**Dancing biped for the motion studio**

**Who needs it and why**
- We develop dance shows, hire them out and build our own stage machines. Choreographers need a small two-legged humanoid robot to try out and perform steps.
- Volume: 5 a year.

**What it must do**
- Height 840 mm, to suit our sets. 20 driven joints, to suit our animation software. No payload.
- Mass 18 kg at most, so that two people can lift it into its case.
- Bend a knee 100°, turn a leg out 45°, raise an arm sideways 100°, turn the head 50° each way.
- Free-swinging speed: leg joints 10 rad/s, arm joints 4 rad/s.
- Dance for one hour on a charge, at 200 W on average.

**Loads**
- Landing on one foot: three times its own weight.
- Caught by the safety rope: 1.5 times its weight on each of two hooks.
- Stop button struck with the palm: 200 N.

**Where it works and what it meets**
- Dry indoor stages, 15 to 30 °C, painted floors that must not be marked.
- Rope with two snap hooks of 8 mm bar.
- Tracking cameras that follow two 16 mm marker balls with M4 threads on the chest.

**Safety and service**
- A button on the robot and a remote each cut all drives without software (stop category 0, IEC 60204-1).
- Battery changed without tools in two minutes.

**Cost**
- 25,000 euros in parts and shop time per robot.

**Shop and suppliers**
- Our workshop welds, turns, mills, bends sheet, routes and paints. Suppliers cast, mould, forge, extrude, print in plastics and metal, cut by laser and assemble circuit boards.

---

**1. Spending twenty joints**

Each leg gets five (hip yaw, roll and pitch, knee, ankle pitch), each arm four and the neck two. A sixth leg joint, ankle roll, would make 22 and put another drive at the foot. Instead the sole's lower edge has an 8 mm radius, and the foot rolls on it.

The ankle axis lies 78 mm above the floor, the shank is 166 mm and the thigh 148 mm, so the hips are at 392 mm and the crown at 840 mm.

**2. What a step asks of the legs**

I size at the mass limit: 18 kg weighs 177 N. On one leg with the knee bent 100°, the knee lies 120 mm from the line between hip and ankle, which takes 177 × 0.12 = 21 N m. A landing brings 530 N, or 477 N at the 16.2 kg reached.

**3. Two sizes of bought drive, and a third for hip roll**

- Legs: ten actuators of 34 N m peak and about 11 N m continuous, 9.1:1, 605 g each. The low ratio gives 20 rad/s unloaded. Landings ask for a stronger type at the two hip rolls, and at knees and ankles too unless they are softened.
- Arms and neck: ten servos of 4.8 N m peak, 165 g each. An arm of about 0.8 kg with its middle 130 mm out takes 0.8 × 9.81 × 0.13 = 1.0 N m, under the estimated 1.4 N m continuous.

The servo everywhere fails at the knee, with 4.8 against 21 N m. The large drive everywhere adds 10 × 0.44 = 4.4 kg and brings 16.2 kg to 20.6. Gearboxes of our own would not pay at five robots and 25,000 euros.

**4. Hips under a narrow waist**

The hips are 174 mm apart. Upright yaw drives would reach 133 mm from the centre, past the chest's half width of 115 mm. I lean each yaw axis 20° inward at the top, which brings the middle of the drive's mounting face from 87 to 60 mm beside the centre. The roll drive sits behind the hip, and an arm carries its output to the outer side of the thigh, where the pitch drive faces it.

**5. Links that hold a drive from one side**

A fork round each leg drive would need a second bearing on the socket side. The drive's crossed roller bearing takes bending, so a link can hang on one plate, though the thigh's must be thicker at the hip than drawn. Each case sits in a cup 26 mm deep, bored to 92.06 mm for a 92 mm case, so the cup shares the bending.

The ten leg links are five mirrored pairs, five of each shape a year. Moulds or casting patterns for ten shapes do not pay, and milling cups and ribs from solid takes many setups. I print them in PA12 and machine only the seats.

Nylon creeps under a screw head, so each M4 at a leg drive clamps a steel sleeve. Six screws at 2.5 kN and a friction of 0.2 hold 6 × 2500 × 0.2 × 0.019 = 57 N m on an output, against 34.

**6. Knowing where the legs are**

A leg encoder repeats every 360 / 9.1 = 39.6° of its joint. Hip yaw and roll therefore have lugs in grooves that stop them 5° beyond their ranges; hip pitch stops at 40° back, the knee at -4° and the ankle at 68.5°. The legs are homed on these stops with the robot on its rope.

**7. A torso that opens**

Pelvis, two side frames and shoulder deck form a ring that carries the load. Chest shell and back cover screw onto it and come off for service. A single load-bearing shell would bury the boards.

The pack holds 21.6 V × 10 Ah = 216 Wh. It slides onto a fixed plug behind a hatch with three thumb screws. A loose battery lead would be bent at every change.

An aluminium yoke on the deck carries the two rope eyes, each with a 19 mm opening. The head between them is 112 mm wide and 97 mm deep; at 155 mm wide it would strike an upright hook beyond about 14° of turn. The marker balls stand on posts at the front of the deck. With no payload, the hands are the closed ends of hollow forearms.

**8. Cutting power, and leads that survive dancing**

Two transistor banks in series feed the drives. The stop button and the radio hold them on, each with one contact for each bank, so opening either cuts all twenty. With a single contact in each, one weld would defeat the stop. Two ribs behind the button's panel end 0.3 mm from the deck and take a blow.

Each leg drive has its own 15 A fuse and pair of wires. Seven data buses serve the robot: two per leg, one per arm, one for the neck. Leads hang in loops at the hips and are tied through tunnels in the links.

**Making**

- PA12, powder printed: links, frames, deck, tray, shells. Layers run along the load; drive seats are milled or reamed.
- 5052 sheet, laser cut: arm plates, elbow forks (then bent), carrier plate.
- 6061: yoke milled, marker posts turned.
- Foam: soles routed, battery pads laser cut.
- FR4: power and interface boards.
- Bought: drives, battery, computer, inertial unit, radio, fans, switches, sleeves, inserts, screws.

**Assembly**

1. Fit the yaw drives and inertial unit to the pelvis, then the side frames.
2. Add carrier plate and boards, then the tray with computer and radio, then the battery plug.
3. Fit three servos to the deck; screw on deck and yoke.
4. Build each leg downward: hip bracket, hip arm, thigh, shank, foot.
5. Plug and tie the leads of torso and legs; fit ankle guards, back cover, battery, hatch and chest shell.
6. Add arms, neck and head and plug their leads; screw in the rope eyes.

For service, a leg comes apart at its output screws.

**Check against the brief**

- Height and joints: met, 840 mm and 20.
- Mass: met as drawn, 16.2 kg. The added cells, stronger roll drives, leg fans and thicker thigh seats named below, with any stronger knee and ankle drives or brakes, have 18 - 16.2 = 1.8 kg between them, to be checked.
- Ranges: met. Knee 110° at every hip angle and 120° with the thigh raised; turn-out 60°; arm 120°. The head turns 60°, also between upright hooks.
- Speed: to be tested. Unloaded figures at 21.6 V are about 18 and 5.7 rad/s.
- One hour: the new pack gives 216 / 200 = 1.08 h, and an aged one will miss it. The pack must hold 200 / 0.8 = 250 Wh when new, to give the hour until it has lost a fifth. With the present cells that takes 18 in place of 12, and a tray and hatch deeper by the third row's 22 mm. The pack then ends 15 mm behind the back cover, so the hatch's bulge and the place of its screws have to be worked out. Heat is the larger doubt. A leg case sheds an estimated 0.3 W/K, so 6 W between a 30 °C room and the 50 °C at which the controller ends the dance. Ten cases shed 60 W, and arms and boards will hardly lose the other 140 W, so I expect a miss: the leg drives need fans, sized from measured losses. To be tested.
- Landing: missed at hip roll, ankle and knee. With the body's centre over the foot, roll takes up to 477 N × 0.087 m = 41.5 N m against 34. At 18 kg the ankle holds the 530 N only within 34 / 530 = 0.064 m, or 64 mm, of its axis, while the toe reaches 134 mm. The knee holds it only up to about 48° of bend, where it lies the same 64 mm from the line between hip and ankle. On the toe the ankle would need 530 × 0.134 = 71 N m, and at 100° of bend the knee 530 × 0.12 = 64 N m. Either both get stronger drives, within the same 1.8 kg, or the buyer agrees to softened one-legged landings; that answer isn't in yet. The roll drives must give 530 × 0.087 = 46 N m, as the changes in this list add mass; that means a third, heavier type, whose room ahead of calf and heel is to be checked. At 32 × 46 / 34 = 43 MPa the thigh's hip seat would come too near its strength of 48, so it must be thickened.
- Rope: each eye takes 239 N, or 1.5 × 177 = 266 N at 18 kg, against its 50 kg rating, which falls when the rope slants; how far it may slant at 266 N has to be worked out. The inserts in the deck are to be tested.
- Stop button: 200 N on two ribs of 3 × 33 mm is 1 MPa; buckling is to be tested.
- Stop function: both ways need no software; fault tests remain. If one contact welds, the other bank still cuts the drives, but nothing reports the weld. The power board needs a feedback from each contact that blocks the next start. The model doesn't yet hold this feedback, nor the added cells with their deeper tray and hatch, stronger roll drives, leg fans and thicker thigh seats named in this list; all of them, and the buyer's open answers on landings and rope, hold up its release.
- Markers: met, two posts with M4 studs carry the 16 mm balls.
- Hooks: met with upright ropes. An 8 mm bar fits the eyes and stands 87 - 4 = 83 mm beside the centre. The head's corners, 56 mm out and at most 52 mm back where they pass it, sweep √(56² + 52²) = 76 mm. Ropes that spread outward, ropes that lean inward over the head and hooks that twist in their eyes are to be tested.
- Battery change: no tools; the time is to be tested.
- Floor marks: foam soles, to be tested.
- Cost: not costed; parts and shop hours must be priced against the 25,000 euros before release. Bought drives and printed links serve it; the third drive type adds to it.

Trade-offs I accept, save where a point is left open:

- No drive has a brake, so the robot collapses after a stop and must dance on its rope. This is open: the buyer has yet to say whether every dance can be roped, and if not, the legs need brakes.
- The head passes close to the rope eyes. Beyond 35° of turn it nods only 6° up and 7° down.
- A highly raised arm must spread to clear its eye.
- At 34 N m of hip roll I estimate 32 MPa at the thigh's hip seat against a strength of 48, and 5 mm of give at the sole, or up to 5 × 46 / 34 = 6.8 mm at 46 N m. The stress leaves out fatigue from repeated steps, for which the thicker seat must be sized. Stress and give are to be tested.

design.py (build123d, millimetres) builds the pieces and their assembly, and ends with product, the parts list, where each made piece names the folder of its shop programs. Part 1 of 4:

FILE: design.py
"""Dancing research biped: 20 driven joints, 840 high, printed links between bought actuators."""

import functools
import math
from collections import defaultdict, namedtuple
from contextlib import contextmanager

from build123d import *


# Each link has its origin on its joint; standing straight, +x is the robot's left and -y its front.
X, Y, Z = Vector(1, 0, 0), Vector(0, 1, 0), Vector(0, 0, 1)
SIDES = {1: "left", -1: "right"}

# Skeleton
HEIGHT, MASS = 840, 16200
WEIGHT = round(MASS * 9.81 / 1000)
ANKLE_HEIGHT, SHANK, THIGH = 78, 166, 148
HIP_X, HIP_CANT, HIP_SKEW, HIP_LEAD, LEG_OFFSET = 87, 20, 20, 20, 15
SHOULDER_X, SHOULDER_Z, SHOULDER_CANT, SHOULDER_REACH = 113, 305, 25, 39
UPPER_ARM, ELBOW_DROP, FOREARM = 117, 51, 220
NECK_Y, NECK_Z, NECK_RISE = -17, 322, 24
CROWN = HEIGHT - ANKLE_HEIGHT - SHANK - THIGH - NECK_Z - NECK_RISE

# The dance step: degrees from standing straight; outward, forward and bending are positive
STANCE_HEIGHT, STANCE_LEAN = 361, (0.5, 4, 8)
POSE = {
    "left hip yaw": 48, "left hip roll": 2, "left hip pitch": 10, "left knee": 52, "left ankle": 30,
    "right hip yaw": 20, "right hip roll": 7, "right hip pitch": 14, "right knee": 41, "right ankle": 17,
    "left shoulder pitch": 19, "left shoulder roll": 41, "left arm twist": -19, "left elbow": 58,
    "right shoulder pitch": -46, "right shoulder roll": 16, "right arm twist": 26, "right elbow": 32,
    "neck yaw": -1, "neck pitch": 2,
}

# Fits and fasteners
PLAY, LEAD_IN, GAP = 0.3, 0.5, 1  # a side in printed pockets; chamfers; between links that pass each other
CLEARANCE = {2.5: 2.9, 3: 3.4, 4: 4.5}
COUNTERBORE = {2.5: 5.2, 3: 6.4, 4: 8}
PITCH = {2.5: 0.45, 3: 0.5, 4: 0.7, 5: 0.8, 16: 1}
CAP_HEAD = {2.5: (4.5, 2), 3: (5.5, 2.5), 4: (7, 3)}  # ISO 4762: diameter, key
BUTTON_HEAD = {2.5: (4.7, 1.4, 1.5), 3: (5.7, 1.65, 2), 4: (7.6, 2.2, 2.5)}  # ISO 7380: diameter, height, key
INSERT_LENGTH = {3: 6, 4: 8}
STANDOFF, STANDOFF_FLATS, STANDOFF_THREAD = 8, 5.5, 6

# Leg actuator, Unitree A1: z = 0 is the case's mounting face, the output points to +z, the sockets lie toward +y
ACT_D, ACT_BODY, ACT_BACK, ACT_WALL, ACT_COVER_D = 92, 29, 42, 2.5, 90
PILOT_D, PILOT_H, FLANGE_D, FLANGE_Z = 70, 2, 50, 3
CASE_CIRCLE, OUTPUT_CIRCLE, GUARD_CIRCLE, ACT_THREAD = 80, 38, 76, 8
CENTRING_D, CENTRING_H, DOWEL_D, DOWEL_H = 20, 2, 4, 6  # the three dowels clock the link
SPIGOT_D, DOWEL_HOLE = CENTRING_D - PLAY, DOWEL_D + 0.2
ROLLER_OD, ROLLER_WIDTH = 66, 8  # crossed roller bearing 50 x 66 x 8
RATIO, SUN_R, GEAR_Z, GEAR_TUBE, PLANET_PIN = 9.1, 3, (-18, -10), (27, 29), 5
RING_R = SUN_R * (RATIO - 1)
STATOR_R, STATOR_Z, STATOR_SLOTS, COIL_END = 38.5, (-21, -12), 36, 2
AIR_GAP, ROTOR_R, ROTOR_WEB, ROTOR_BEARING = 0.5, 42.5, (-26, -24), (5, 13, 4)
OUTPUT_BACK, SHIELD_Z, DRIVER_Z, DRIVER_D = -9.5, (-31, -27), (-36, -34.5), 68
POWER_PLUG, POWER_PLUG_AT = (5.2, 12, 9), (0, 31)  # XT30, angled: it stands 9 proud when it is home
BUS_PLUG, BUS_PLUG_AT = (6.5, 4.2, 3), (7, 25)  # JST GH
SERVICE_SOCKET, SERVICE_SOCKET_AT = (4.2, 9), (0, -27)
SOCKET_DEPTH, PLUG_GRIP = 4, 0.04

# Seats of the leg links
CASE_PLATE, THIGH_PLATE, OUTPUT_PLATE, HUB_D = 8, 10, 9, 54
CUP_D, CUP_DEPTH, CUP_PLAY = 97, 26, 0.06  # bored to the case, which goes in with heat paste: the cup shares the bending and leaves no dead air
CUP_VENT, CUP_VENTS, CUP_VENT_PITCH = 14, 4, 25  # square windows that bare the case; their number, and degrees from one to the next
CUP_VENT_AT = {"hip roll": 270, "knee": 345, "ankle": 345}  # the middle of each row, on the rear or under side
# Each screw at a drive clamps a knurled steel sleeve, pressed into a reamed hole, onto the metal. The nylon is thicker than the sleeve's shank is long,
# so the flange clamps the link too. At a friction of 0.2, six M4 at 2.5 kN hold 57 N m on an output and 120 N m on a case, four M2.5 at 1 kN
# 8.8 N m on a horn, 6.2 on half of one. At peak torque the sleeves bear on the nylon with 5 MPa in the legs and 11 to 18 MPa at a horn.
HORN_GRIP, CASE_GRIP, THIGH_GRIP, OUTPUT_GRIP, LONG_GRIP = 3, 6, 8, 10, 14  # lengths of the sleeves
Sleeve = namedtuple("Sleeve", "thread bore hole knurl flange rim")  # the knurl is so much larger than the hole; rim is the flange's thickness
HORN_SLEEVE, CASE_SLEEVE = Sleeve(2.5, 2.7, 4, 0.05, 5.5, 0.5), Sleeve(4, 4.3, 6.5, 0.08, 12, 1)
OUTPUT_SLEEVE = CASE_SLEEVE._replace(flange=9)
SLEEVES = {HORN_GRIP: HORN_SLEEVE, CASE_GRIP: CASE_SLEEVE, THIGH_GRIP: CASE_SLEEVE, OUTPUT_GRIP: OUTPUT_SLEEVE, LONG_GRIP: OUTPUT_SLEEVE}
SQUEEZE, SEAT_THREAD, KEY_WAY = 0.04, 6, 4.6  # of the nylon under a flange; thread that an M4 takes; way for a 3 mm hexagon key
OVERTRAVEL, ESCAPE_D = 5, 8  # degrees from the end of a hip's range to its stop; holes that let the powder out
# A lug on one link runs in a groove of the other: radii, heights along the drive's axis, half its angle
STOP_LUGS = {"hip yaw": ((31.5, 41.5), (CASE_PLATE - GAP, 15), 14), "hip roll": ((30, 44), (CASE_PLATE + GAP, 19), 20)}

# Servo, Dynamixel XH540-V150: the output axis is z with the horn at +z, the tail points to -y
SERVO_W, SERVO_H, SERVO_NOSE, SERVO_TAIL, SERVO_SEAM = 33.5, 44, 13.75, 44.75, 7
HORN_D, HORN_T, HORN_FACE, HORN_CIRCLE, HORN_BOSS, HORN_BOSS_H, HORN_SHAFT = 26, 3.2, 25.5, 22, 10, 2, 8
SIDE_HOLES = [(y, z) for y in (-4, -36) for z in (-12, 12)]
TAIL_HOLES = [(x, z) for x in (-10, 10) for z in (-12, 12)]
SERVO_THREAD, SERVO_GRIP = 4, 3
SERVO_RECESS, SERVO_RECESS_AT = (12, 6, 0.8), (-37, 16)  # one in the horn's face at y, one in the tail at -z
SERVO_PLAY, HORN_EDGE = 0.15, 0.4  # a side in the forks and slots that slide over a servo; lead-in on the horn's rim
FORK_FACE = HORN_FACE + SERVO_PLAY
SERVO_PLUG, SERVO_PLUG_AT = (12, 3.8, 2.5), (7, -38)  # JST EH

# Torso: height, half width, front, back; bevels as (across, deep)
TORSO_ROWS = [(40, 72, -87, 66), (250, 114, -71, 70), (273, 115, -69, 70)]
BEVEL_1, BEVEL_2, CREASE_R = (17, 5), (26, 24), 14
BACK_BEVEL = 22
WALL, SEAM_Y = 2.5, 20
LEDGE_Z, BACK_Y = TORSO_ROWS[-1][0], TORSO_ROWS[-1][3]
WAIST_Z, WAIST_R = 110, 200
BELLY = [(-92, 191), (-54, 232), (-30, 259), (30, 259), (50, 232), (76, 192)]  # y, radius about the waist arc's centre
PELVIS_FACE, DRUM_D, DRUM_EDGE = 70, 100, 4  # underside, along the yaw axis from the hip
PELVIS_FLOOR, PELVIS_WELL = 100, ((-22, 22), (-67, 52))
FRAME_FOOT, FRAME_TOP, FRAME_FLANGE, FRAME_X, FRAME_SKIN = 136, 266, 9, 48, (5, 13)
FRAME_POSTS, POST_D = [(59, -55), (59, 53)], 13
FRAME_RIB, FRAME_OPENING = (0, 8), (65, 72)  # y; half width at front and back
FRAME_WINDOWS = [((y0, y1), (z0, z1)) for y0, y1 in ((-32, -8), (15, 36)) for z0, z1 in ((154, 196), (206, 248))]
DECK_TOP, DECK_Y = 319, (-50, 51)
DECK_OUTLINE = [(112, FRAME_TOP), (112, 287), (97, DECK_TOP)]
DECK_BOLTS, DECK_BAY, DECK_ROOF, DECK_TUNNEL = [(54, -36), (54, 21)], 61, 312, (46, 272)
DECK_POCKET = ((22, 46), (-44, 14), (FRAME_TOP, 306))
BAY_Y = NECK_Y + SERVO_TAIL + SERVO_GRIP
DECK_RECESSES = [[(64, 272), (89, 272), (64, 300)], [(84, 314), (93, 309), (89, 308), (83, 311)], [(100, 300), (104, 291), (100, 293), (97, 299)]]
BIB_X = 64
BIB = [(-69, LEDGE_Z), (-67.5, 293), (-64.5, 305), (DECK_Y[0] - PLAY, DECK_TOP)]  # y, z
BIB_CREASES, DECK_SCREW_AT = (289, 293), (90, 286)
NAPE = [(BACK_Y, LEDGE_Z), (BACK_Y, 314), (BACK_Y - 5, DECK_TOP), (DECK_Y[1] + PLAY, DECK_TOP)]
# Two bumpers, taller than the stop button, lead a backward fall into the deck, and two ribs beside the button a blow of the palm
BUMPER_X, BUMPER = (61, 71), [(DECK_Y[1] + PLAY, 271), (BACK_Y + 2, 271), (102, 281), (102, 299), (BACK_Y, DECK_TOP), (DECK_Y[1] + PLAY, DECK_TOP)]
NAPE_RIB_X, NAPE_RIB_Z = (13, 16), (278, 311)
SHELL_BOSS_D, SHELL_SINK, SHELL_GRIP = 9, 1.8, 2.7
FLANK_SCREWS = [(150, 0.55), (181, 0.55), (199, 0.55), (232, 0.55), (260, 0.3)]  # height, share of the bevel's width
BREAST_SCREW, WAIST_SCREWS, BIB_SCREWS, COLLAR_SCREWS = (55, 265), (-38, 0, 38), (-54, 54), (-35, 0, 35)
BACK_SCREWS = (156, 204, 244)
VENT, COVER_VENTS, HATCH_VENTS = (27, 3.5), (116, 122), [(15, z) for z in (134, 140, 146)]
GRILLE_SLOT, GRILLE_PITCH = 4.5, 6
PORT_D, CROTCH_PORT, NECK_PORT = 14, (8, 46), (-50, 40)  # cable ways at x, y, wide enough for the plugs
HIP_PORT, HIP_PORT_D, ARM_PORT_Z = (36, 118), 11, 240  # notches for the leads at x, z, and in the seam
GROMMET_D, GROMMET_HOLE, GROMMET_BORE, GROMMET_PANEL, GROMMET_LIP = 16, 12, 8, 3, 2
FRAME_TIES = [(56, 14), (80, 244)]  # under the foot at x, y, and behind the rib at x, z

# Lifting yoke, eyes and markers
YOKE_T, YOKE_R, YOKE_WELL, YOKE_BOLTS = 8, 6, 54, (46, 68)
YOKE_OUTLINE = [(32, -50), (36, -16), (96, -14), (96, 6), (36, 8), (28, 16)]
EYE_X, EYE_Y, EYE_D, EYE_WIRE, EYE_COLLAR, EYE_RISE, EYE_THREAD = 87, -4, 27, 4, 11, 17, 5
MARKER_AT, MARKER_D, MARKER_FLAT = (80, 302), 16, 7
POST_COLLAR, POST_THREAD, POST_STUD, POST_RELIEF = (9, 6), 4, 7, (3, 2)

# Electrics
PACK_VOLTS = 21.6
CARRIER_T, CARRIER_X, CARRIER_Z, CARRIER_BOLTS = 3, 63, (146, 256), (55, (180, 236))
CARRIER_WINDOW = (76, 26)
BOARD_T, BOARD_MARGIN, BOARD_HOLE = 1.6, 4, 3.2
POWER_BOARD, POWER_BOARD_Z, MAIN_FUSE_AT, MAIN_FUSE_PEG = (124, 64), 179, (0, -17), 2.4
INTERFACE_BOARD, INTERFACE_BOARD_Z = (124, 42), 234
LEG_OUTLETS, OUTLET_X, OUTLET_Y, OUTLET_PITCH = ("hip yaw", "hip roll", "ankle", "hip pitch", "knee"), 37, -20, 8
XH_PITCH = 2.5  # JST XH; the main switch's leads take the outer ways of three
SOCKETS = {
    "Power board": {"battery": (0, -27), "servos": (34, 21), "stop": (20, 28), "logic": (6, 28), "computer": (-8, 28), "fan": (-18, 28), "switch": (-28, 28), "radio": (-41, 28),
                    **{f"{name} {joint}": (side * OUTLET_X, OUTLET_Y + row * OUTLET_PITCH) for side, name in SIDES.items() for row, joint in enumerate(LEG_OUTLETS)}},
    "Interface board": {"left arm": (39, 17), "right arm": (-39, 17), "neck": (-8, 17), "computer": (16, 17), "servos": (48, -7), "logic": (6, -17), "inertial": (-6, -17),
                        "left inner": (20, -17), "left outer": (31, -17), "right inner": (-20, -17), "right outer": (-31, -17)},
}
LEG_WIRE = 2  # AWG 16 in FEP, 22 A
LEG_WIRES = [(LEG_WIRE, "#8c2226 plastic"), (LEG_WIRE, "black plastic")]
BUS_LEAD, SERVO_PAIR, SERVO_BUS, SIGNAL_LEAD = (1.5, "black rubber"), (2.2, "black rubber"), (1.6, "black rubber"), (2, "grey plastic")  # a servo's pair is AWG 22, 5 A
SERVO_FEED = (3, "black plastic")  # AWG 12 in FEP, 40 A
BUNDLE, ANCHOR_LOOP, TIE_STRAP, TIE_HEAD, TIE_LEAN = 5.4, 9, (2.5, 1), 4.5, 45  # inside a tie round the leads alone, and round leads and bridge
BATTERY_WIRES = [(4.5, "red plastic"), (4.5, "black plastic")]  # 6 mm2 in FEP
BATTERY_WIRE_PITCH, BATTERY_PADS, BATTERY_PAD_HOLE = 11, 14, 4.4  # their pitch at the plug and on the board
# Twelve 21700 cells stand in holders at a pitch of 22 and take 132 x 44 x 74 with their strips and insulation; the case is 1.5 thick.
# The chin under them holds the protection board, the fuse and the female XT90, which is 30 long with its cups and faces forward.
BATTERY, BATTERY_Z, BATTERY_CHIN, BATTERY_STRAP = (136, 49, 78), 189, (56, 42, 20), (100, 20, 1)
# The pack plugs itself in as it slides home: an XT90E-M panel plug is screwed to an apron of the tray, and no lead moves with the pack
DOCK_Z, DOCK_FLANGE, DOCK_HOLES, DOCK_APRON = 138, (38, 15, 2.5), 30.5, (44, 7, (130, 160))  # the apron: width, thickness, heights
XT90_SHROUD, XT90_NOSE, XT90_LENGTHS, XT90_CUP = (22.5, 12), (19.5, 9, 10.5), (-13, -6, 17), 6.5  # from the flange to the cups' end, the back and the mouth
LEAD_BAR, LEAD_BAR_Y, LEAD_BEND = (36, 8, 7), -46, 14  # the leads turn up round this bar of the tray and are tied to it
PAD, PAD_RECESS, PAD_SPAN = (80, 8, 5), 3.4, 63  # foam strips, squeezed by a third
TRAY_WALL, TRAY_FLOOR, TRAY_GRIP, TRAY_BOLTS, TRAY_WINDOW = 3, 6, 2.2, (55, (160, 222)), (84, 50)
HATCH_OUTLINE = [(30, 128), (70, 146), (70, 244)]
HATCH_SCREWS, HATCH_LUG = [(-39, 144), (39, 144), (0, 234)], (14, 11, 8)
THUMB_HEAD, THUMB_COLLAR, THUMB_GROOVES = (16, 3.5), (8, 6), 46  # DIN 464
COMPUTER, COMPUTER_HOLES, COMPUTER_Y, COMPUTER_POST = (87, 52, 20), (79, 42), 28, 6
COMPUTER_SINK, COMPUTER_SOCKETS, COMPUTER_FAN = (69.6, 45), (22, 9), (36, 8)
RADIO, RADIO_AT, RADIO_HOLES = (18, 40, 8), (-57, 34), 32
IMU, IMU_Y, IMU_HOLES, MODULE_EAR = (38, 24, 8.6), -54, 31, 3
FAN, FAN_T, FAN_HOLES, FAN_BORE, FAN_HUB, FAN_AT, FAN_BOSS = 40, 10, 32, 38, 20, (38, 290), 5.5
STOP_AT, STOP_D, STOP_COLLAR, STOP_HEAD, STOP_RISE, STOP_DEEP, STOP_TABS = (0, 294), 16, 20, 30, 27, 28, (-6, -2, 2, 6)  # two tabs for each of its two contacts
SWITCH_AT, SWITCH_BODY, SWITCH_BEZEL, SWITCH_TABS = (-38, 294), (19, 12.7, 11), (21, 15, 2), (3.5, 17)

# Hip
ROLL_FACE = 70  # mounting face of the roll actuator, along its axis from the hip
HIP_HAUNCH = (52, 84)  # length, depth
HIP_VAULT = [(37, 8), (37, 20), (47, 31), (57, 48), (60, 70)]  # room for the leg under the haunch: radius, distance from the roll actuator
HIP_SADDLE = [(50, -CUP_DEPTH), (85, 0)]  # the cone that leads from the roll actuator's cup to the plate: radius, height
HIP_DISC_D, HIP_WALL_D, HIP_TAB, HIP_TAB_HOLE = 94, 98, (63, 12, 212), (57, 3)  # the tab: reach, width, direction; its hole: reach, diameter
HIP_PAD, HIP_SCREW_AT = ((22, 34), (26, 48), 3), (12, 62)  # on the bracket's outer side: y, z and the pad's rise
HIP_TIE, HIP_SIDE_TIE, HIP_CUP_TIE = (61, 125), (33, 60), 210  # on the cone at radius and angle; on the outer side at y, z; on the cup at an angle
HIP_ARM_D, HIP_ARM_NECK = 78, [(12, -37), (48, -23), (46, 34), (12, 37)]
HIP_COLLAR_D, HIP_RIB = 65, [(22, -12, 25), (7, -36, 18)]  # sections of the rib: x, y, radius

# Thigh and shank: outlines in y, z
PITCH_X, ANKLE_X = -9, -9  # mounting faces of the actuators
THIGH_OUTLINE = [(-36, -27), (-51, -62), (-50, -108), (-48, -146), (0, -146), (20, -108), (20, -27)]
THIGH_INNER, THIGH_BEVEL = -45, 9
THIGH_WEB = [(-47, -8), (-50, -62), (20, -62), (41, -24)]  # leads the hip's roll torque into both sides of the cup
THIGH_STOP = ((-29, -1), (-58, -45), (-146, -109))
THIGH_CHEEK, THIGH_CHEEK_RISE = [(-42, -42), *THIGH_OUTLINE[1:3], (-4, -106), (10, -76), (10, -54), (-8, -42)], 7
THIGH_WEDGE, THIGH_WEDGE_TIP = [(-46, -54), (-57, -71), (-48, -106)], (-31, -50, -66)
THIGH_GROOVES, THIGH_GROOVE_Z = (-15, -10, -5), (-84, -108)
THIGH_POCKET = ((-33, -11), (-38, 6), (-92, -62))
THIGH_TIES = [(-22, -72), (13, -55)]  # on the outer and the inner side
OUTER_LOOP = [(64, -14, 22), (74, -24, -8), (54, -26, -34), (24, -23, -48)]  # the harness's slack beside the hip
CROTCH_LOOP, INNER_LOOP = [(-54, 104, 4), (-45, 100, -16), (-35, 91, -28)], [(-52, 50, -6), (-57, 16, 14), (-60, 2, -8), (-55, 22, -36)]  # its slack for yaw, and for roll and pitch
SHANK_OUTLINE = [(-54, -4), (-52, -60), (-42, -156), (20, -156), (20, -20)]
SHANK_PLATE_END, SHANK_HEAD_D = -108, 76
SHANK_PLATE = [(-27, 26), *SHANK_OUTLINE[:2], (-47, SHANK_PLATE_END), (20, SHANK_PLATE_END), (37, -8)]
SHANK_CROWN, SHANK_CROWN_RISE, SHANK_CROWN_BEVEL = [(-16, 33), (-49, -5), (-48, -68), (24, -68), (34, -8), (33, 12), (16, 33)], 7, 6
SHANK_INNER = -37
SHANK_STOP = ((-28, 1), (-58, -44), (-52, -2))
SHANK_STOP_SLOT = ((-20, -9), (-58, -56.5), (-46, -43))
SHIN_STOP = ((-29, -13), (-52, -42), (-150, -131))
SHANK_POCKET = ((-26, -4), (-38, 10), (-102, -62))
SHIN_COVER, SHIN_COVER_AT, SHIN_COVER_HOLES = (34, 54), (-12, -82), 44
SHIN_GROOVES, SHIN_GROOVE_Z, GROOVE_D = (-27, -22, -17), (-64, -126), 1.2
# The ankle's leads go into the shank's hollow above the edge that stops the foot, and leave it on the inner side, so they never cross the foot's way
SHANK_LEADS_Y, SHANK_TIES, SHANK_PORT_Z, PORT_EDGE = -32, (-24, -79), -94, 2
SHANK_DUCT = [(-15, -95), (SHANK_INNER, -118)]  # from the hollow to the inner side: x, z
KNEE_STOP, ANKLE_STOP = -4, 68.5  # degrees at which the knee's two pads meet, and the foot's cheek meets the shank's plate
# Calf and heel can reach the hip roll actuator, so the controller limits the knee by the hip's pitch:
# pitch, most bend, with straight lines between the rows
KNEE_ROOM = [(-35, 110), (20, 110), (30, 120), (90, 120)]
GUARD_D, GUARD_T, GUARD_RISE, GUARD_POST, GUARD_HOLE = 88, 3, POWER_PLUG[2] + 1.5, 9, 6  # the posts lift it clear of the power plug
GUARD_GRIP, GUARD_RIB = 11, ((13, 16), (20, 38))  # a rib on each side of the plugs takes a knock into the actuator's cover: x, y

# Foot: half plan about its centre line
FOOT_X, SOLE_T, SOLE_EDGE, SOLE_CORNER = -12.5, 12, 8, 10
FOOT_PLAN = [(8, -130), (21.5, -100), (21.5, 36), (13, 50)]
SOLE_PLAN = [(14, -134), (22.5, -102), (22.5, 36), (15, 52)]
FOOT_PROFILE = [(-131, -62), (-100, -54), (-50, -51), (40, -51), (51, -58)]
FOOT_CHEEK_D, FOOT_BEVEL, FOOT_CHEEK = 66, 1.5, [(-118, -65), (-22, 22), (31, 10), (38, -58)]
FOOT_HOLES, FOOT_HOLE_D = (-60, -77, -94), 5
TOE_FACET = [(2, -131, -62), (21.5, -90, -54), (21.5, -103, -64)]  # three points on it

# Arm
SHEET, BEND_R, EAR_T, EAR_R = 2, 2, 5, 15
HALF_STEP = 22.5  # half the angle between two horn holes
FORK_THROAT = 24
FORK_BACK = [(4, 16), (22, 14)]
FORK_FIN = [(22, 12), (42, 29), (49, 22), (50.5, 14), (41, 12)]
FORK_BELLY = [(34, -16), (16, -11)]
ARM_PLATE = [(-18, 3), (18, 3), (18, -42), (42, -72), (42, -110), (-6, -110), (-6, -76), (-18, -44)]
ARM_PLATE_WINDOWS = [[(-8, -11), (8, -11), (8, -29), (-8, -29)], [(-9, -44), (12, -44), (2, -70)], [(16, -49), (33, -72), (7, -72)], [(11, -84), (29, -84), (29, -100), (11, -100)]]
ARM_TIES = [((27, -58.5), (19, -48)), ((9.5, -57), (5.5, -67))]  # on two struts of the inner plate: y, z, and the point that the leads head for
ARM_LOOP = [(122, 36, 236), (104, 66, 208), (100, 94, 220)]  # behind the torso: slack for a raised arm
# A raised arm leans in over its lifting eye, so the controller spreads it by the shoulder's pitch:
# pitch, least roll, with straight lines between the rows
ARM_ROOM = [(-60, 0), (125, 0), (145, 30), (160, 30)]
ELBOW_CHEEK, ELBOW_BLOCK, ELBOW_GUARD = (4, 20), (11, -31, 30), (-28, -25)
ELBOW_BAR = ((-35, -21), (-29.5, -SERVO_H / 2 - PLAY))  # joins the cheeks under the plugs and holds the leads' tie
LUG_OUTLINE, LUG_STEP, LUG_T = [(6.2, 7.2), (9, 11.5), (10, 15), (1.5, 29)], 14, 9
WRIST_Z, ELBOW_FORK_Y = -30, (2, 25)
ELBOW_EAR = [(14.5, -7), (14.5, 0), (-14.5, 0), (-14.5, -9)]
FOREARM_BOLTS = [(x, y) for x in (-15, 15) for y in (ELBOW_FORK_Y[0] + 5.5, ELBOW_FORK_Y[1] - 5.5)]
FOREARM_ROWS = [(WRIST_Z, 26.5, *ELBOW_FORK_Y), (-44, 23.5, 0, 24), (-118, 18, -2, 12), (-FOREARM, 17, -20, -10)]  # z, half width, front, back
CUFF_HEIGHT, CUFF_RISE = 8, 1.5  # the bead round the forearm's top
FOREARM_EDGE, FOREARM_TIP, POWDER_HOLE, FOREARM_VENTS = 4.5, 15, 10, (-150, -166)

# Neck and head
NECK_BASE_D, NECK_W, NECK_REACH, NECK_WALL, NECK_ROOF = 52, 41, 41, 8.5, (8, 14)  # the roof: thickness, and where it begins to taper
NECK_HOLE_D, NECK_HOLE_AT = 3, (6, 11)
HEAD_ROWS = [(21, 56, -47, 50), (CROWN, 44, -43, 42)]  # z, half width, front, back: its corners turn inside upright rope hooks
HEAD_TOP_R, HEAD_EDGE = 11, 3
VISOR, VISOR_Z = (84, 27, 1.2), 66
# The head's corners sweep over the lifting eyes, so the controller limits its pitch by its yaw to either side and keeps 3 clear:
# yaw, pitch up, pitch down, with straight lines between the rows
NECK_ROOM = [(0, -25, 25), (5, -25, 25), (10, -15, 25), (15, -10, 25), (25, -6, 18), (35, -6, 7), (60, -6, 7)]
HEAD_EAR_HOLES = (0, 45, 135, 180)
HEAD_PLATE_Z, HEAD_EAR_T, HEAD_SCREWS, HEAD_SCREW_Z = (40, 44), 4, (-28, 36), 47


# ---------------------------------------------------------------- places

def facing(point, way, up=None):
    """A place at point with its z along way and its y toward up."""
    way = Vector(way).normalized()
    up = up or (Y if abs(way.Z) > 0.9 else Z)
    return Plane(point, x_dir=Vector(up).cross(way), z_dir=way).location


def sided(place, side):
    """The place on the left (1), or its counterpart on the right (-1)."""
    flip, plane = lambda v: Vector(side * v.X, v.Y, v.Z), Plane(place)
    return facing(flip(plane.origin), flip(plane.z_dir), flip(plane.y_dir))


def both(places):
    return [sided(place, side) for side in (1, -1) for place in places]


def whole(half):
    """A symmetric outline from its half at +x."""
    return [*half, *[(-x, y) for x, y in reversed(half)]]


def circle_of(d, angles, z=0):
    return [Rot(0, 0, angle) * Pos(d / 2, 0, z) for angle in angles]


def row_at(rows, z):
    low, high = next((a, b) for a, b in zip(rows, rows[1:]) if min(a[0], b[0]) <= z <= max(a[0], b[0]))
    return [a + (b - a) * (z - low[0]) / (high[0] - low[0]) for a, b in zip(low, high)]


def torso_half(z):
    """Corners of the torso's plan, from the breast round to the back."""
    _, half, front, back = row_at(TORSO_ROWS, z)
    return [(half - BEVEL_1[0] - BEVEL_2[0], front), (half - BEVEL_2[0], front + BEVEL_1[1]), (half, front + BEVEL_1[1] + BEVEL_2[1]), (half, back - BACK_BEVEL), (half - BACK_BEVEL, back)]


def on_torso(facet, z, share):
    """A sunk screw's seat on a facet of the torso: 0 is the breast, 2 the flank's front bevel, 4 the back bevel."""
    ends = lambda h: [Vector(*whole(torso_half(h))[k], h) for k in (facet - 1, facet)]
    a, b = ends(z)
    return facing(a + (b - a) * share, (b - a).cross(ends(z + 1)[0] - a)) * Pos(0, 0, -SHELL_SINK)


def on_breast(x, z):
    return on_torso(0, z, (1 + x / torso_half(z)[0][0]) / 2)


def on_bib(facet, x):
    a, b = (Vector(x, *BIB[k]) for k in (facet, facet + 1))
    return facing((a + b) / 2, X.cross(b - a)) * Pos(0, 0, -SHELL_SINK)


def waist_height(x):
    return WAIST_Z + WAIST_R - math.sqrt(WAIST_R**2 - x**2)


CANTED = Rot(0, -HIP_CANT, 0) * Rot(0, 0, -HIP_SKEW)  # z is the hip's yaw axis, y its roll axis
YAW_AXIS, ROLL_AXIS = Plane(CANTED).z_dir, Plane(CANTED).y_dir
SHOULDER_AXIS = X.rotate(Axis.Y, -SHOULDER_CANT)

# parent, child, the child's origin on the parent, direction, range, the drive's place on the child, the link that carries the case, the output's turn when standing straight
Axle = namedtuple("Axle", "parent child at way span drive case_on clock", defaults=[0])
LEG_AXES = {
    "hip yaw": Axle("torso", "hip", (HIP_X, 0, 0), YAW_AXIS, (-35, 60), facing(YAW_AXIS * (PELVIS_FACE + CASE_PLATE), -YAW_AXIS, -Y), "torso"),
    "hip roll": Axle("hip", "hip arm", (0, -HIP_LEAD, 0), -ROLL_AXIS, (-25, 25), facing(ROLL_AXIS * ROLL_FACE, -ROLL_AXIS, Z), "hip", 28),
    "hip pitch": Axle("hip arm", "thigh", (LEG_OFFSET, 0, 0), -X, (-35, 90), facing((PITCH_X, 0, 0), X, -Z), "thigh", 7),
    "knee": Axle("thigh", "shank", (0, 0, -THIGH), X, (0, 120), facing((PITCH_X, 0, 0), X, Z), "thigh"),
    "ankle": Axle("shank", "foot", (0, 0, -SHANK), -X, (-50, 50), facing((ANKLE_X, 0, 0), X, Z), "shank"),
}
ARM_AXES = {
    "shoulder pitch": Axle("torso", "shoulder", (SHOULDER_X, 0, SHOULDER_Z), -SHOULDER_AXIS, (-60, 160), facing(SHOULDER_AXIS * -HORN_FACE, SHOULDER_AXIS, -Y), "torso"),
    "shoulder roll": Axle("shoulder", "upper arm", (SHOULDER_REACH, 0, 0), -Y, (0, 120), facing((0, 0, 0), Y, Z), "upper arm"),
    "arm twist": Axle("upper arm", "elbow link", (0, 0, -UPPER_ARM), Z, (-105, 105), facing((0, 0, HORN_FACE), -Z, -Y), "upper arm"),
    "elbow": Axle("elbow link", "forearm", (0, 0, -ELBOW_DROP), -X, (0, 135), facing((0, 0, 0), X, -Z), "elbow link", HALF_STEP),
}
NECK_AXES = {
    "neck yaw": Axle("torso", "neck", (0, NECK_Y, NECK_Z), Z, (-60, 60), facing((0, 0, -HORN_FACE), Z, -Y), "torso"),
    "neck pitch": Axle("neck", "head", (0, 0, NECK_RISE), X, (-25, 25), facing((0, 0, 0), X, -Y), "neck"),
}
AXES = LEG_AXES | ARM_AXES | NECK_AXES


def drive_on(link, joint):
    """Where a joint's drive lies on either of its two links."""
    axle = AXES[joint]
    place = axle.drive if link == axle.child else Pos(axle.at) * axle.drive
    return place if link == axle.case_on else place * Rot(0, 0, axle.clock)


# ---------------------------------------------------------------- screw patterns

# places of the heads' seats, kind, thread, length, what is clamped, whether they go into inserts
Screws = namedtuple("Screws", "places kind d length grip inserts", defaults=[False])
SIX, THREE = range(0, 360, 60), (30, 150, 270)
EIGHT, DIAGONAL = range(0, 360, 45), range(45, 360, 90)
HALF_DISC = [270 + k * HALF_STEP for k in (-3, -1, 1, 3)]
HORN, IDLER = Pos(0, 0, HORN_FACE), Rot(0, 180, 0) * Pos(0, 0, HORN_FACE)
ACT_REAR = Rot(0, 180, 0) * Pos(0, 0, ACT_BACK)
SERVO_REAR = Rot(0, 180, 0) * Pos(0, 0, SERVO_H / 2)
POWER_SOCKET = ACT_REAR * Pos(POWER_PLUG_AT)
BUS_SOCKETS = [ACT_REAR * Pos(at) for at in whole([BUS_PLUG_AT])]
SERVO_SOCKETS = [SERVO_REAR * Pos(at) for at in whole([SERVO_PLUG_AT])]


def seat_plate(joint):
    return THIGH_PLATE if AXES[joint].case_on == "thigh" else CASE_PLATE


def case_screws(drive, joint):
    grip = THIGH_GRIP if AXES[joint].case_on == "thigh" else CASE_GRIP
    return Screws([drive * p for p in circle_of(CASE_CIRCLE, SIX, grip)], "Button", 4, grip + SEAT_THREAD, grip)


def output_screws(link, joint):
    grip = LONG_GRIP if joint in ("hip pitch", "knee") else OUTPUT_GRIP
    return Screws([drive_on(link, joint) * p for p in circle_of(OUTPUT_CIRCLE, SIX, FLANGE_Z + grip)], "Cap", 4, grip + SEAT_THREAD, grip)


def servo_screws(faces, kind="Cap", grip=SERVO_GRIP):
    return Screws([p * Pos(0, 0, grip) for p in faces], kind, 2.5, grip + 3, grip)


def horn_holes(face, angles=DIAGONAL):
    return [face * p for p in circle_of(HORN_CIRCLE, angles)]


def horn_screws(*faces, angles=DIAGONAL):
    return servo_screws([p for face in faces for p in horn_holes(face, angles)], grip=HORN_GRIP)


def sleeve_sink(screws):
    return SLEEVES[screws.grip].flange + 2 * PLAY


def side_holes(servo, sides=(1, -1)):
    return [servo * facing((side * SERVO_W / 2, y, z), X * side) for side in sides for y, z in SIDE_HOLES]


def tail_holes(servo):
    return [servo * facing((x, -SERVO_TAIL, z), -Y) for x, z in TAIL_HOLES]


def shell_screws(places):
    return Screws(places, "Button", 3, 8, SHELL_GRIP, True)


def board_holes(size):
    return whole([(size[0] / 2 - BOARD_MARGIN, k * (size[1] / 2 - BOARD_MARGIN)) for k in (-1, 1)])


FLANK_SEATS = [on_torso(2, z, share) for z, share in FLANK_SCREWS]
BACK_SEATS = [on_torso(4, z, 0.45) for z in BACK_SCREWS]
WAIST_SEATS = [on_breast(x, waist_height(x) + 6) for x in WAIST_SCREWS]
BIB_SEATS = [*both([on_breast(*BREAST_SCREW)]), *[on_bib(1, x) for x in BIB_SCREWS], *[on_bib(2, x) for x in COLLAR_SCREWS]]
CHEST_FIXING = shell_screws(both(FLANK_SEATS) + WAIST_SEATS + BIB_SEATS)
BACK_FIXING = shell_screws(both(BACK_SEATS))
FRAME_FIXING = Screws([Pos(x, y, FRAME_FOOT + FRAME_FLANGE / 2) for x, y in whole(FRAME_POSTS)], "Cap", 4, 12, FRAME_FLANGE / 2, True)
DECK_FIXING = Screws([Pos(x, y, FRAME_TOP + FRAME_FLANGE) for x, y in whole(DECK_BOLTS)], "Cap", 4, 16, FRAME_FLANGE, True)
YOKE_FIXING = Screws(both([Pos(x, EYE_Y, 3) for x in YOKE_BOLTS]), "Cap", 4, 10, 3, True)
CARRIER_FIXING = Screws(both([facing((CARRIER_BOLTS[0], FRAME_RIB[0] - CARRIER_T, z), -Y) for z in CARRIER_BOLTS[1]]), "Button", 3, 8, CARRIER_T, True)
TRAY_FIXING = Screws(both([facing((TRAY_BOLTS[0], FRAME_RIB[1] + TRAY_GRIP, z), Y) for z in TRAY_BOLTS[1]]), "Button", 3, 8, TRAY_GRIP, True)
TRAY_MOUTH = FRAME_RIB[1] + TRAY_FLOOR + BATTERY[1]
TRAY_TOP = BATTERY_Z + BATTERY[2] / 2 + PLAY + TRAY_WALL
HATCH_FIXING = Screws([facing((x, BACK_Y, z), Y) for x, z in HATCH_SCREWS], "Thumb", 4, 16, BACK_Y - TRAY_MOUTH, True)
BATTERY_PLACE, DOCK_PLACE = Pos(0, TRAY_MOUTH - BATTERY[1] / 2, BATTERY_Z), facing((0, FRAME_RIB[1], DOCK_Z), Y)
DOCK_FIXING = Screws(circle_of(DOCK_HOLES, (0, 180), DOCK_FLANGE[2]), "Button", 3, 8, DOCK_FLANGE[2], True)
PAD_PLACES = [facing((0, FRAME_RIB[1] + TRAY_FLOOR - PAD_RECESS, BATTERY_Z + k * PAD_SPAN / 2), Y) for k in (-1, 1)]
COMPUTER_PLACE = Pos(0, COMPUTER_Y, TRAY_TOP + COMPUTER_POST)
COMPUTER_FIXING = Screws([Pos(x, y, BOARD_T) for x, y in whole([(COMPUTER_HOLES[0] / 2, k * COMPUTER_HOLES[1] / 2) for k in (-1, 1)])], "Button", 3, 6, BOARD_T, True)
RADIO_PLACE = Pos(*RADIO_AT, TRAY_TOP + COMPUTER_POST)
RADIO_FIXING = Screws(circle_of(RADIO_HOLES, (90, 270), MODULE_EAR), "Button", 3, 8, MODULE_EAR, True)
IMU_PLACE = Pos(0, IMU_Y, PELVIS_FLOOR)
IMU_FIXING = Screws(circle_of(IMU_HOLES, (0, 180), MODULE_EAR), "Button", 3, 8, MODULE_EAR, True)
FAN_PLACE = facing((FAN_AT[0], BACK_Y - WALL - FAN_BOSS, FAN_AT[1]), -Y)
FAN_FIXING = Screws(circle_of(FAN_HOLES * math.sqrt(2), DIAGONAL, FAN_T), "Button", 3, 16, FAN_T, True)
STOP_PLACE, SWITCH_PLACE = (facing((x, BACK_Y, z), Y) for x, z in (STOP_AT, SWITCH_AT))
CARRIER_PLACE = facing((0, FRAME_RIB[0], 0), -Y)
BOARDS = {"Power board": (POWER_BOARD, POWER_BOARD_Z), "Interface board": (INTERFACE_BOARD, INTERFACE_BOARD_Z)}
BOARD_PLACES = {board: CARRIER_PLACE * Pos(0, z, CARRIER_T + STANDOFF) for board, (_, z) in BOARDS.items()}
STANDOFF_HOLES = [(x, z + y) for size, z in BOARDS.values() for x, y in board_holes(size)]
YOKE_PLACE, EYE_SEATS = Pos(0, 0, DECK_TOP), both([Pos(EYE_X, EYE_Y, YOKE_T)])
MARKER_PLACES = both([facing((MARKER_AT[0], DECK_Y[0], MARKER_AT[1]), -Y)])
DECK_SCREWS = Screws(both([facing((DECK_SCREW_AT[0], DECK_Y[0], DECK_SCREW_AT[1]), -Y)]), "Bright", 3, 5, 0, True)
ARM_PORT = facing((row_at(TORSO_ROWS, ARM_PORT_Z)[1], SEAM_Y, ARM_PORT_Z), Plane(on_torso(3, ARM_PORT_Z, 0.5)).z_dir)
GUARD_FIXING = Screws(circle_of(GUARD_CIRCLE, THREE, GUARD_GRIP), "Button", 3, 16, GUARD_GRIP)
SHIN_COVER_PLACE = facing((SHANK_INNER + SHEET, *SHIN_COVER_AT), -X)
SHIN_FIXING = Screws(circle_of(SHIN_COVER_HOLES, (90, 270), SHEET), "Button", 3, 6, SHEET, True)
LUG_FIXING = servo_screws(horn_holes(Pos(), (90 - HALF_STEP, 90 + HALF_STEP)))
FOREARM_FIXING = Screws([Pos(x, y, WRIST_Z + SHEET) for x, y in FOREARM_BOLTS], "Button", 3, 8, SHEET, True)
FORK_BASE = drive_on("shoulder", "shoulder pitch") * HORN
FORK_OPENING = X.rotate(Axis.Y, -HALF_STEP)
FORK_EARS = [facing((SHOULDER_REACH, k * FORK_FACE, 0), Y * k, FORK_OPENING) for k in (1, -1)]
HINGE_EARS, LUG_PLACE = both([facing((FORK_FACE, 0, 0), X, Z)]), facing((HORN_FACE, 0, 0), X, Z)
FORK_FIXING, FORK_EAR_FIXING = horn_screws(FORK_BASE), horn_screws(*FORK_EARS, angles=HALF_DISC)
NECK_FIXING, HEAD_EAR_FIXING = horn_screws(Pos()), horn_screws(*HINGE_EARS, angles=HEAD_EAR_HOLES)
ELBOW_BASE = facing((0, -ELBOW_DROP, 0), Y)
ELBOW_FIXING = horn_screws(ELBOW_BASE)
HEAD_SIDE = Vector(HEAD_ROWS[1][0] - HEAD_ROWS[0][0], 0, HEAD_ROWS[0][1] - HEAD_ROWS[1][1])
HEAD_FIXING = Screws(both([facing((row_at(HEAD_ROWS, HEAD_SCREW_Z)[1], y, HEAD_SCREW_Z), HEAD_SIDE) * Pos(0, 0, -SHELL_SINK) for y in HEAD_SCREWS]), "Button", 3, 8, SHELL_GRIP, True)


def moved(place, screws):
    return screws._replace(places=[place * p for p in screws.places])


# ---------------------------------------------------------------- features, added to the piece that is being built

CUT, KEEP, APART = Mode.SUBTRACT, Mode.INTERSECT, Mode.PRIVATE


def block(xs, ys, zs, mode=Mode.ADD, at=Pos()):
    with Locations(at * Pos(sum(xs) / 2, sum(ys) / 2, sum(zs) / 2)):
        Box(*(abs(b - a) for a, b in (xs, ys, zs)), mode=mode)


def across(size, middle=0):
    return middle - size / 2, middle + size / 2


def discs(d, zs, mode=Mode.ADD, at=(Pos(),)):
    with Locations(*[place * Pos(0, 0, sum(zs) / 2) for place in at]):
        Cylinder(d / 2, abs(zs[1] - zs[0]), mode=mode)


def outline(plane, corners, radius=0):
    with BuildSketch(plane) as sketch:
        Polygon(*corners, align=None)
        if radius:
            fillet(sketch.vertices(), radius)
    return sketch.sketch


def slab(plane, corners, span, mode=Mode.ADD, radius=0):
    extrude(outline(plane.offset(span[0]), corners, radius), amount=span[1] - span[0], dir=plane.z_dir, mode=mode)


def turned(profile, mode=Mode.ADD, at=Pos()):
    revolve(at * outline(Plane.XZ, profile), Axis(at.position, Plane(at).z_dir), mode=mode)


def pass_holes(screws, sink=0):
    discs(CLEARANCE[screws.d], (-screws.grip - 0.1, 0.1), CUT, screws.places)
    if sink:
        discs(COUNTERBORE[screws.d], (0, sink), CUT, screws.places)


def insert_holes(screws):
    discs(screws.d + 1, (-screws.grip - INSERT_LENGTH[screws.d] - 1, -screws.grip + 0.1), CUT, screws.places)


def insert_bosses(screws, length, d=SHELL_BOSS_D):
    discs(d, (-screws.grip - length, -screws.grip), at=screws.places)
    insert_holes(screws)


def shell_bosses(screws):
    discs(SHELL_BOSS_D, (-screws.grip, 0.5), at=screws.places)
    pass_holes(screws, 2 * SHELL_SINK)


def sleeve_holes(screws, sink):
    sleeve = SLEEVES[screws.grip]
    discs(sleeve.hole, (-screws.grip - 0.1, 0), CUT, screws.places)
    discs(sleeve_sink(screws), (SQUEEZE - sleeve.rim, sink), CUT, screws.places)


def case_seat(drive, joint, depth=ACT_BACK):
    """Bored cup with its lead-in, pilot bore, screw holes and vents for an actuator's case."""
    bore, pilot, passage, top = (ACT_D + CUP_PLAY) / 2, PILOT_D / 2 + PLAY / 2, HUB_D / 2 + GAP, seat_plate(joint) + GAP
    turned([(0, -depth), (bore + LEAD_IN, -depth), (bore + LEAD_IN, LEAD_IN - CUP_DEPTH), (bore, 2 * LEAD_IN - CUP_DEPTH), (bore, 0), (pilot + LEAD_IN, 0), (pilot, LEAD_IN),
            (pilot, PILOT_H + PLAY), (passage, PILOT_H + PLAY), (passage, top), (0, top)], CUT, drive)
    screws = case_screws(drive, joint)
    sleeve_holes(screws, top - screws.grip)
    for k in range(CUP_VENTS if joint in CUP_VENT_AT else 0):
        angle = CUP_VENT_AT[joint] + (k - (CUP_VENTS - 1) / 2) * CUP_VENT_PITCH
        window = Plane(drive * Rot(0, 0, angle) * facing((bore, 0, GAP - CUP_DEPTH / 2), X))
        slab(window, whole([(CUP_VENT / 2, z) for z in across(CUP_VENT)]), (-GAP, 2 * WALL), CUT, 3)


def output_hub(link, joint):
    """Hub with its centring spigot for an actuator's output."""
    hub, spigot, tip = HUB_D / 2, SPIGOT_D / 2, FLANGE_Z - CENTRING_H
    top = seat_plate(joint) + GAP + OUTPUT_PLATE
    turned([(0, tip), (spigot - LEAD_IN, tip), (spigot, tip + LEAD_IN), (spigot, FLANGE_Z), (hub - LEAD_IN, FLANGE_Z), (hub, FLANGE_Z + LEAD_IN), (hub, top), (0, top)], at=drive_on(link, joint))


def output_holes(link, joint, sink=2 * OUTPUT_PLATE):
    discs(DOWEL_HOLE, (-0.1, DOWEL_H + 1), CUT, [drive_on(link, joint) * p for p in circle_of(OUTPUT_CIRCLE, THREE, FLANGE_Z)])
    sleeve_holes(output_screws(link, joint), sink)


def horn_seat(face, sink):
    """Pilot recess and four sleeve holes for a servo horn."""
    r = (HORN_BOSS + PLAY) / 2
    turned([(0, 0), (r + LEAD_IN, 0), (r, LEAD_IN), (r, HORN_BOSS_H + PLAY), (0, HORN_BOSS_H + PLAY)], CUT, face)
    sleeve_holes(horn_screws(face), sink)


def servo_pocket(servo, beyond):
    block(across(SERVO_W + 2 * PLAY), (-SERVO_TAIL, SERVO_NOSE + PLAY), (-SERVO_H / 2 - beyond, SERVO_H), CUT, servo)


def sector(radii, zs, angles, mode, at):
    section = outline(Plane.XZ, [(radii[0], zs[0]), (radii[1], zs[0]), (radii[1], zs[1]), (radii[0], zs[1])])
    revolve(at * Rot(0, 0, angles[0]) * section, Axis(at.position, Plane(at).z_dir), angles[1] - angles[0], mode=mode)


def stop_lug(joint, drive):
    radii, zs, half = STOP_LUGS[joint]
    sector(radii, zs, across(2 * half, 90), Mode.ADD, drive)


def stop_groove(joint, drive, beyond):
    ((inner, outer), (low, high), half), span = STOP_LUGS[joint], AXES[joint].span
    sector((inner - LEAD_IN, outer + LEAD_IN), (low - LEAD_IN, high + beyond), (90 + span[0] - OVERTRAVEL - half, 90 + span[1] + OVERTRAVEL + half), CUT, drive)


def on_face(point, normal, along):
    """The middle of a bundle of leads that lies on a face: z runs along it, y away from the face."""
    return facing(point, along, normal) * Pos(0, BUNDLE / 2)


def anchor_loop(bundle):
    return bundle * Pos(0, (BUNDLE - ANCHOR_LOOP) / 2)


def tie_tunnels(bundles):
    """A curved tunnel under each bundle, for the tie that holds it to the face."""
    width, thickness = (size + 2 * PLAY for size in TIE_STRAP)
    for bundle in bundles:
        sector((ANCHOR_LOOP / 2, ANCHOR_LOOP / 2 + thickness), across(width), (0, 360), CUT, anchor_loop(bundle))

def sockets(size, places):
    for place in places:
        block(across(size[0] - PLUG_GRIP), across(size[1] - PLUG_GRIP), (-SOCKET_DEPTH, 0), CUT, place)


def mirrored(left):
    with BuildPart() as right:
        add(left)
        mirror(about=Plane.YZ, mode=Mode.REPLACE)
    return right.part


# ---------------------------------------------------------------- torso

FAR = (-400, 400)
WAIST_ARC = facing((0, 0, WAIST_Z + WAIST_R), Y, X)
CROTCH_ANCHOR = on_face((CROTCH_PORT[0], PELVIS_WELL[1][1], (PELVIS_FLOOR + WAIST_Z) / 2), -Y, -Z)
LEAD_ANCHOR = on_face((BATTERY_PADS / 2, LEAD_BAR_Y, DOCK_Z), -Y, Z)
FRAME_ANCHORS = [on_face((*FRAME_TIES[0], FRAME_FOOT), -Z, Y), on_face((FRAME_TIES[1][0], FRAME_RIB[1], FRAME_TIES[1][1]), Y, X)]


def torso_plan(z, wall=0):
    with BuildSketch(Plane.XY.offset(z)) as plan:
        Polygon(*whole(torso_half(z)), align=None)
        if wall:
            offset(amount=-wall, kind=Kind.INTERSECTION)
        fillet(plan.vertices(), max(CREASE_R - wall, 3))
    return plan.sketch


@functools.cache
def torso_body(wall=0, top=LEDGE_Z):
    """The torso's outer shape, or the room behind a wall."""
    with BuildPart() as body:
        loft([torso_plan(z, wall) for z in (TORSO_ROWS[0][0], TORSO_ROWS[1][0], top)], ruled=True)
    return body.part


def make_pelvis():
    yaws = both([drive_on("torso", "hip yaw")])
    with BuildPart() as pelvis:
        add(torso_body())
        turned([(0, BELLY[0][0]), *[(r, y) for y, r in BELLY], (0, BELLY[-1][0])], KEEP, WAIST_ARC)
        for yaw in yaws:
            split(bisect_by=Plane(yaw).offset(CASE_PLATE), keep=Keep.BOTTOM)
        for yaw in yaws:
            turned([(0, CASE_PLATE), (DRUM_D / 2 - DRUM_EDGE, CASE_PLATE), (DRUM_D / 2, 0), (DRUM_D / 2, -60), (0, -60)], at=yaw)
        discs(2 * WAIST_R, FAR, CUT, [WAIST_ARC])
        block(*PELVIS_WELL, (PELVIS_FLOOR, FRAME_FOOT), CUT)
        insert_bosses(FRAME_FIXING, FRAME_FOOT - WAIST_Z, POST_D)
        for seat in WAIST_SEATS:  # tabs behind the chest's lower edge
            block(across(SHELL_BOSS_D), (-12, SHELL_BOSS_D / 2), (-SHELL_GRIP - 8.5, -SHELL_GRIP), at=seat)
        insert_holes(shell_screws(WAIST_SEATS))
        for yaw in yaws:
            stop_lug("hip yaw", yaw)
            case_seat(yaw, "hip yaw", 2 * ACT_BACK)
        insert_holes(moved(IMU_PLACE, IMU_FIXING))
        discs(PORT_D, (0, PELVIS_FLOOR + 1), CUT, both([Pos(CROTCH_PORT)]))
        tie_tunnels(both([CROTCH_ANCHOR]))
    return pelvis.part


@functools.cache
def make_left_frame():
    inside = (FRAME_FOOT + FRAME_FLANGE, FRAME_TOP - FRAME_FLANGE)
    with BuildPart() as room:
        add(torso_body(FRAME_SKIN[1]))
        block((0, FRAME_OPENING[0]), (FAR[0], 0), inside)
        block((0, FRAME_OPENING[1]), (0, FAR[1]), inside)
        block(FAR, FAR, inside, KEEP)
        block(FAR, FRAME_RIB, FAR, CUT)
    with BuildPart() as frame:
        add(torso_body(FRAME_SKIN[0]))
        block((FRAME_X, FAR[1]), FAR, (FRAME_FOOT, FRAME_TOP), KEEP)
        add(room.part, mode=CUT)
        for x, ys in zip(FRAME_OPENING, ((FAR[0], -44), (44, FAR[1]))):  # room for the key at the foot screws
            block((0, x), ys, (inside[1] - 1, FRAME_TOP), CUT)
        for (y0, y1), (z0, z1) in FRAME_WINDOWS:
            slab(Plane.YZ, [(y0, z0), (y1, z0), (y1, z1), (y0, z1)], (0, FAR[1]), CUT, 5)
        discs(GROMMET_D + 4 * GAP, (-FRAME_SKIN[1] - GAP, 0), CUT, [ARM_PORT])
        tie_tunnels(FRAME_ANCHORS)
        insert_bosses(shell_screws(FLANK_SEATS + BACK_SEATS), 7.5)
        pass_holes(FRAME_FIXING, 16)
        discs(CLEARANCE[3], (-STANDOFF_THREAD + 2, 0), CUT, [CARRIER_PLACE * Pos(hole) for hole in STANDOFF_HOLES])  # room for the studs
        for screws in (DECK_FIXING, CARRIER_FIXING, TRAY_FIXING):
            discs(screws.d + 1, (-screws.grip - FRAME_FLANGE - 1, 0), CUT, screws.places)
    return frame.part


def make_right_frame():
    return mirrored(make_left_frame())


def make_shoulder_deck():
    neck, shoulders = drive_on("torso", "neck yaw"), both([drive_on("torso", "shoulder pitch")])
    with BuildPart() as deck:
        slab(Plane.XZ, whole(DECK_OUTLINE), (-DECK_Y[1], -DECK_Y[0]), radius=2)
        extrude(torso_plan(FRAME_TOP, WALL + PLAY), amount=DECK_TOP - FRAME_TOP, mode=KEEP)
        slab(Plane.YZ, [(DECK_Y[0], 280), (-59, 289), (-58, 302), (DECK_Y[0], 310)], across(2 * DECK_BAY))  # apron behind the bib
        for side in (1, -1):
            block(across(SHELL_BOSS_D + 2, side * BREAST_SCREW[0]), (-62, DECK_Y[0] + 4), (BREAST_SCREW[1] - 6, BREAST_SCREW[1] + 12))
            block([side * x for x in DECK_POCKET[0]], *DECK_POCKET[1:], CUT)
            for recess, depth in zip(DECK_RECESSES, (22, 8, 10)):
                slab(Plane.XZ, [(side * x, z) for x, z in recess], (-DECK_Y[0] - depth, -DECK_Y[0]), CUT, 0.6)
        insert_bosses(shell_screws(BIB_SEATS), 9)
        block(across(2 * DECK_BAY), (BAY_Y, FAR[1]), (0, DECK_ROOF), CUT)
        block(across(2 * DECK_TUNNEL[0]), (DECK_POCKET[1][0], FAR[1]), (0, DECK_TUNNEL[1]), CUT)
        discs(PORT_D, (DECK_ROOF, DECK_TOP), CUT, [Pos(NECK_PORT)])
        servo_pocket(neck, 10)
        pass_holes(servo_screws(tail_holes(neck)))
        for servo in shoulders:
            servo_pocket(servo, 0)
            block(across(SERVO_W - 4), (-SERVO_TAIL, -BAY_Y), (-SERVO_H, 0), CUT, servo)  # way to the sockets
            pass_holes(servo_screws(tail_holes(servo)), 6)
        pass_holes(DECK_FIXING, DECK_TOP - FRAME_TOP)
        insert_holes(moved(YOKE_PLACE, YOKE_FIXING))
        discs(EYE_THREAD + 1, (-YOKE_T - 2, 0), CUT, [YOKE_PLACE * seat for seat in EYE_SEATS])  # room under the eye bolts
        insert_holes(Screws(MARKER_PLACES, "Post", POST_THREAD, POST_STUD, 0))
        insert_holes(DECK_SCREWS)
    return deck.part


def torso_shell(ys, top):
    """The part of the torso's wall between two y, with the plate that rises from its ledge."""
    add(torso_body())
    add(torso_body(WALL, LEDGE_Z - WALL), mode=CUT)
    with BuildPart(mode=APART) as opening:
        extrude(torso_plan(LEDGE_Z - WALL, WALL), amount=2 * WALL)
        for side in (1, -1):
            for ledge in ((FAR[0], DECK_Y[0] - PLAY), (DECK_Y[1] + PLAY, FAR[1])):
                block((side * (BIB_X - WALL), side * FAR[1]), ledge, FAR, CUT)
    add(opening.part, mode=CUT)
    discs(GROMMET_D + 2 * GAP, (-GROMMET_PANEL, -GAP), at=both([ARM_PORT]))
    block(FAR, ys, FAR, KEEP)
    discs(2 * (WAIST_R - PLAY), FAR, KEEP, [WAIST_ARC])
    inward = -math.copysign(WALL, top[0][0])
    lining = [(top[0][0] + inward, top[0][1]), (top[1][0] + inward, top[1][1] - 1), (top[2][0] + inward * 0.8, top[2][1] - 2), (top[3][0], top[3][1] - 3.5)]
    slab(Plane.YZ, top + lining[::-1], across(2 * BIB_X))
    discs(GROMMET_HOLE, across(4 * GROMMET_PANEL), CUT, both([ARM_PORT]))


def make_chest_shell():
    with BuildPart() as chest:
        torso_shell((FAR[0], SEAM_Y - PLAY / 2), BIB)
        discs(GROOVE_D, across(2 * BIB_X - 16), CUT, [facing((0, row_at([(z, y) for y, z in BIB], z)[1], z), X) for z in BIB_CREASES])
        shell_bosses(CHEST_FIXING)
    return chest.part


def hatch_outline(gap):
    with BuildSketch(Plane.XZ) as sketch:
        Polygon(*whole(HATCH_OUTLINE), align=None)
        fillet(sketch.vertices(), 3)
        offset(amount=gap)
    return sketch.sketch


def vents(middles):
    with BuildSketch(Plane.XZ) as slots:
        with Locations(*middles):
            SlotOverall(*VENT)
    extrude(slots.sketch, amount=FAR[1], dir=Y, mode=CUT)


def make_back_cover():
    with BuildPart() as cover:
        torso_shell((SEAM_Y + PLAY / 2, FAR[1]), NAPE)
        shell_bosses(BACK_FIXING)
        block(across(FAN + 2 * WALL), across(FAN + 2 * WALL), (-FAN_BOSS - 1, 0), at=FAN_PLACE)
        for side in SIDES:
            slab(Plane.YZ, BUMPER, sorted(side * x for x in BUMPER_X), radius=2)
            block([side * x for x in NAPE_RIB_X], (BAY_Y + PLAY, BACK_Y - GAP), NAPE_RIB_Z)
        discs(FAN_BORE, (-FAN_BOSS, 0), CUT, [FAN_PLACE])
        insert_holes(moved(FAN_PLACE, FAN_FIXING))
        with BuildSketch(Plane(FAN_PLACE)):
            for place in GridLocations(0, GRILLE_PITCH, 1, FAN_BORE // GRILLE_PITCH).local_locations:
                with Locations(place):
                    SlotOverall(2 * math.sqrt((FAN_BORE / 2 - 1) ** 2 - place.position.Y**2), GRILLE_SLOT)
        extrude(amount=-FAN_BOSS - 2 * WALL, mode=CUT)
        vents([(0, z) for z in COVER_VENTS])
        extrude(hatch_outline(PLAY), amount=FAR[1], dir=Y, mode=CUT)
        discs(HIP_PORT_D, (0, BACK_Y), CUT, both([facing((HIP_PORT[0], 0, HIP_PORT[1]), Y)]))
        discs(STOP_D + 0.2, across(4 * WALL), CUT, [STOP_PLACE])
        block(across(SWITCH_BODY[0] + 0.2), across(SWITCH_BODY[1] + 0.2), across(4 * WALL), CUT, SWITCH_PLACE)
    return cover.part


def make_battery_hatch():
    with BuildPart() as hollow:  # the two ribs that stay press the pack onto its pads, and send the air round by the boards
        add(torso_body(WALL, LEDGE_Z - WALL))
        for pad in PAD_PLACES:
            block(FAR, (TRAY_MOUTH, FAR[1]), across(PAD[1], pad.position.Z), CUT)
    with BuildPart() as hatch:
        extrude(hatch_outline(-PLAY), amount=FAR[1], dir=Y)
        add(torso_body(), mode=KEEP)
        add(hollow.part, mode=CUT)
        discs(THUMB_HEAD[0] - 2, (-HATCH_FIXING.grip, 0), at=HATCH_FIXING.places)
        pass_holes(HATCH_FIXING)
        vents(whole(HATCH_VENTS))
    return hatch.part
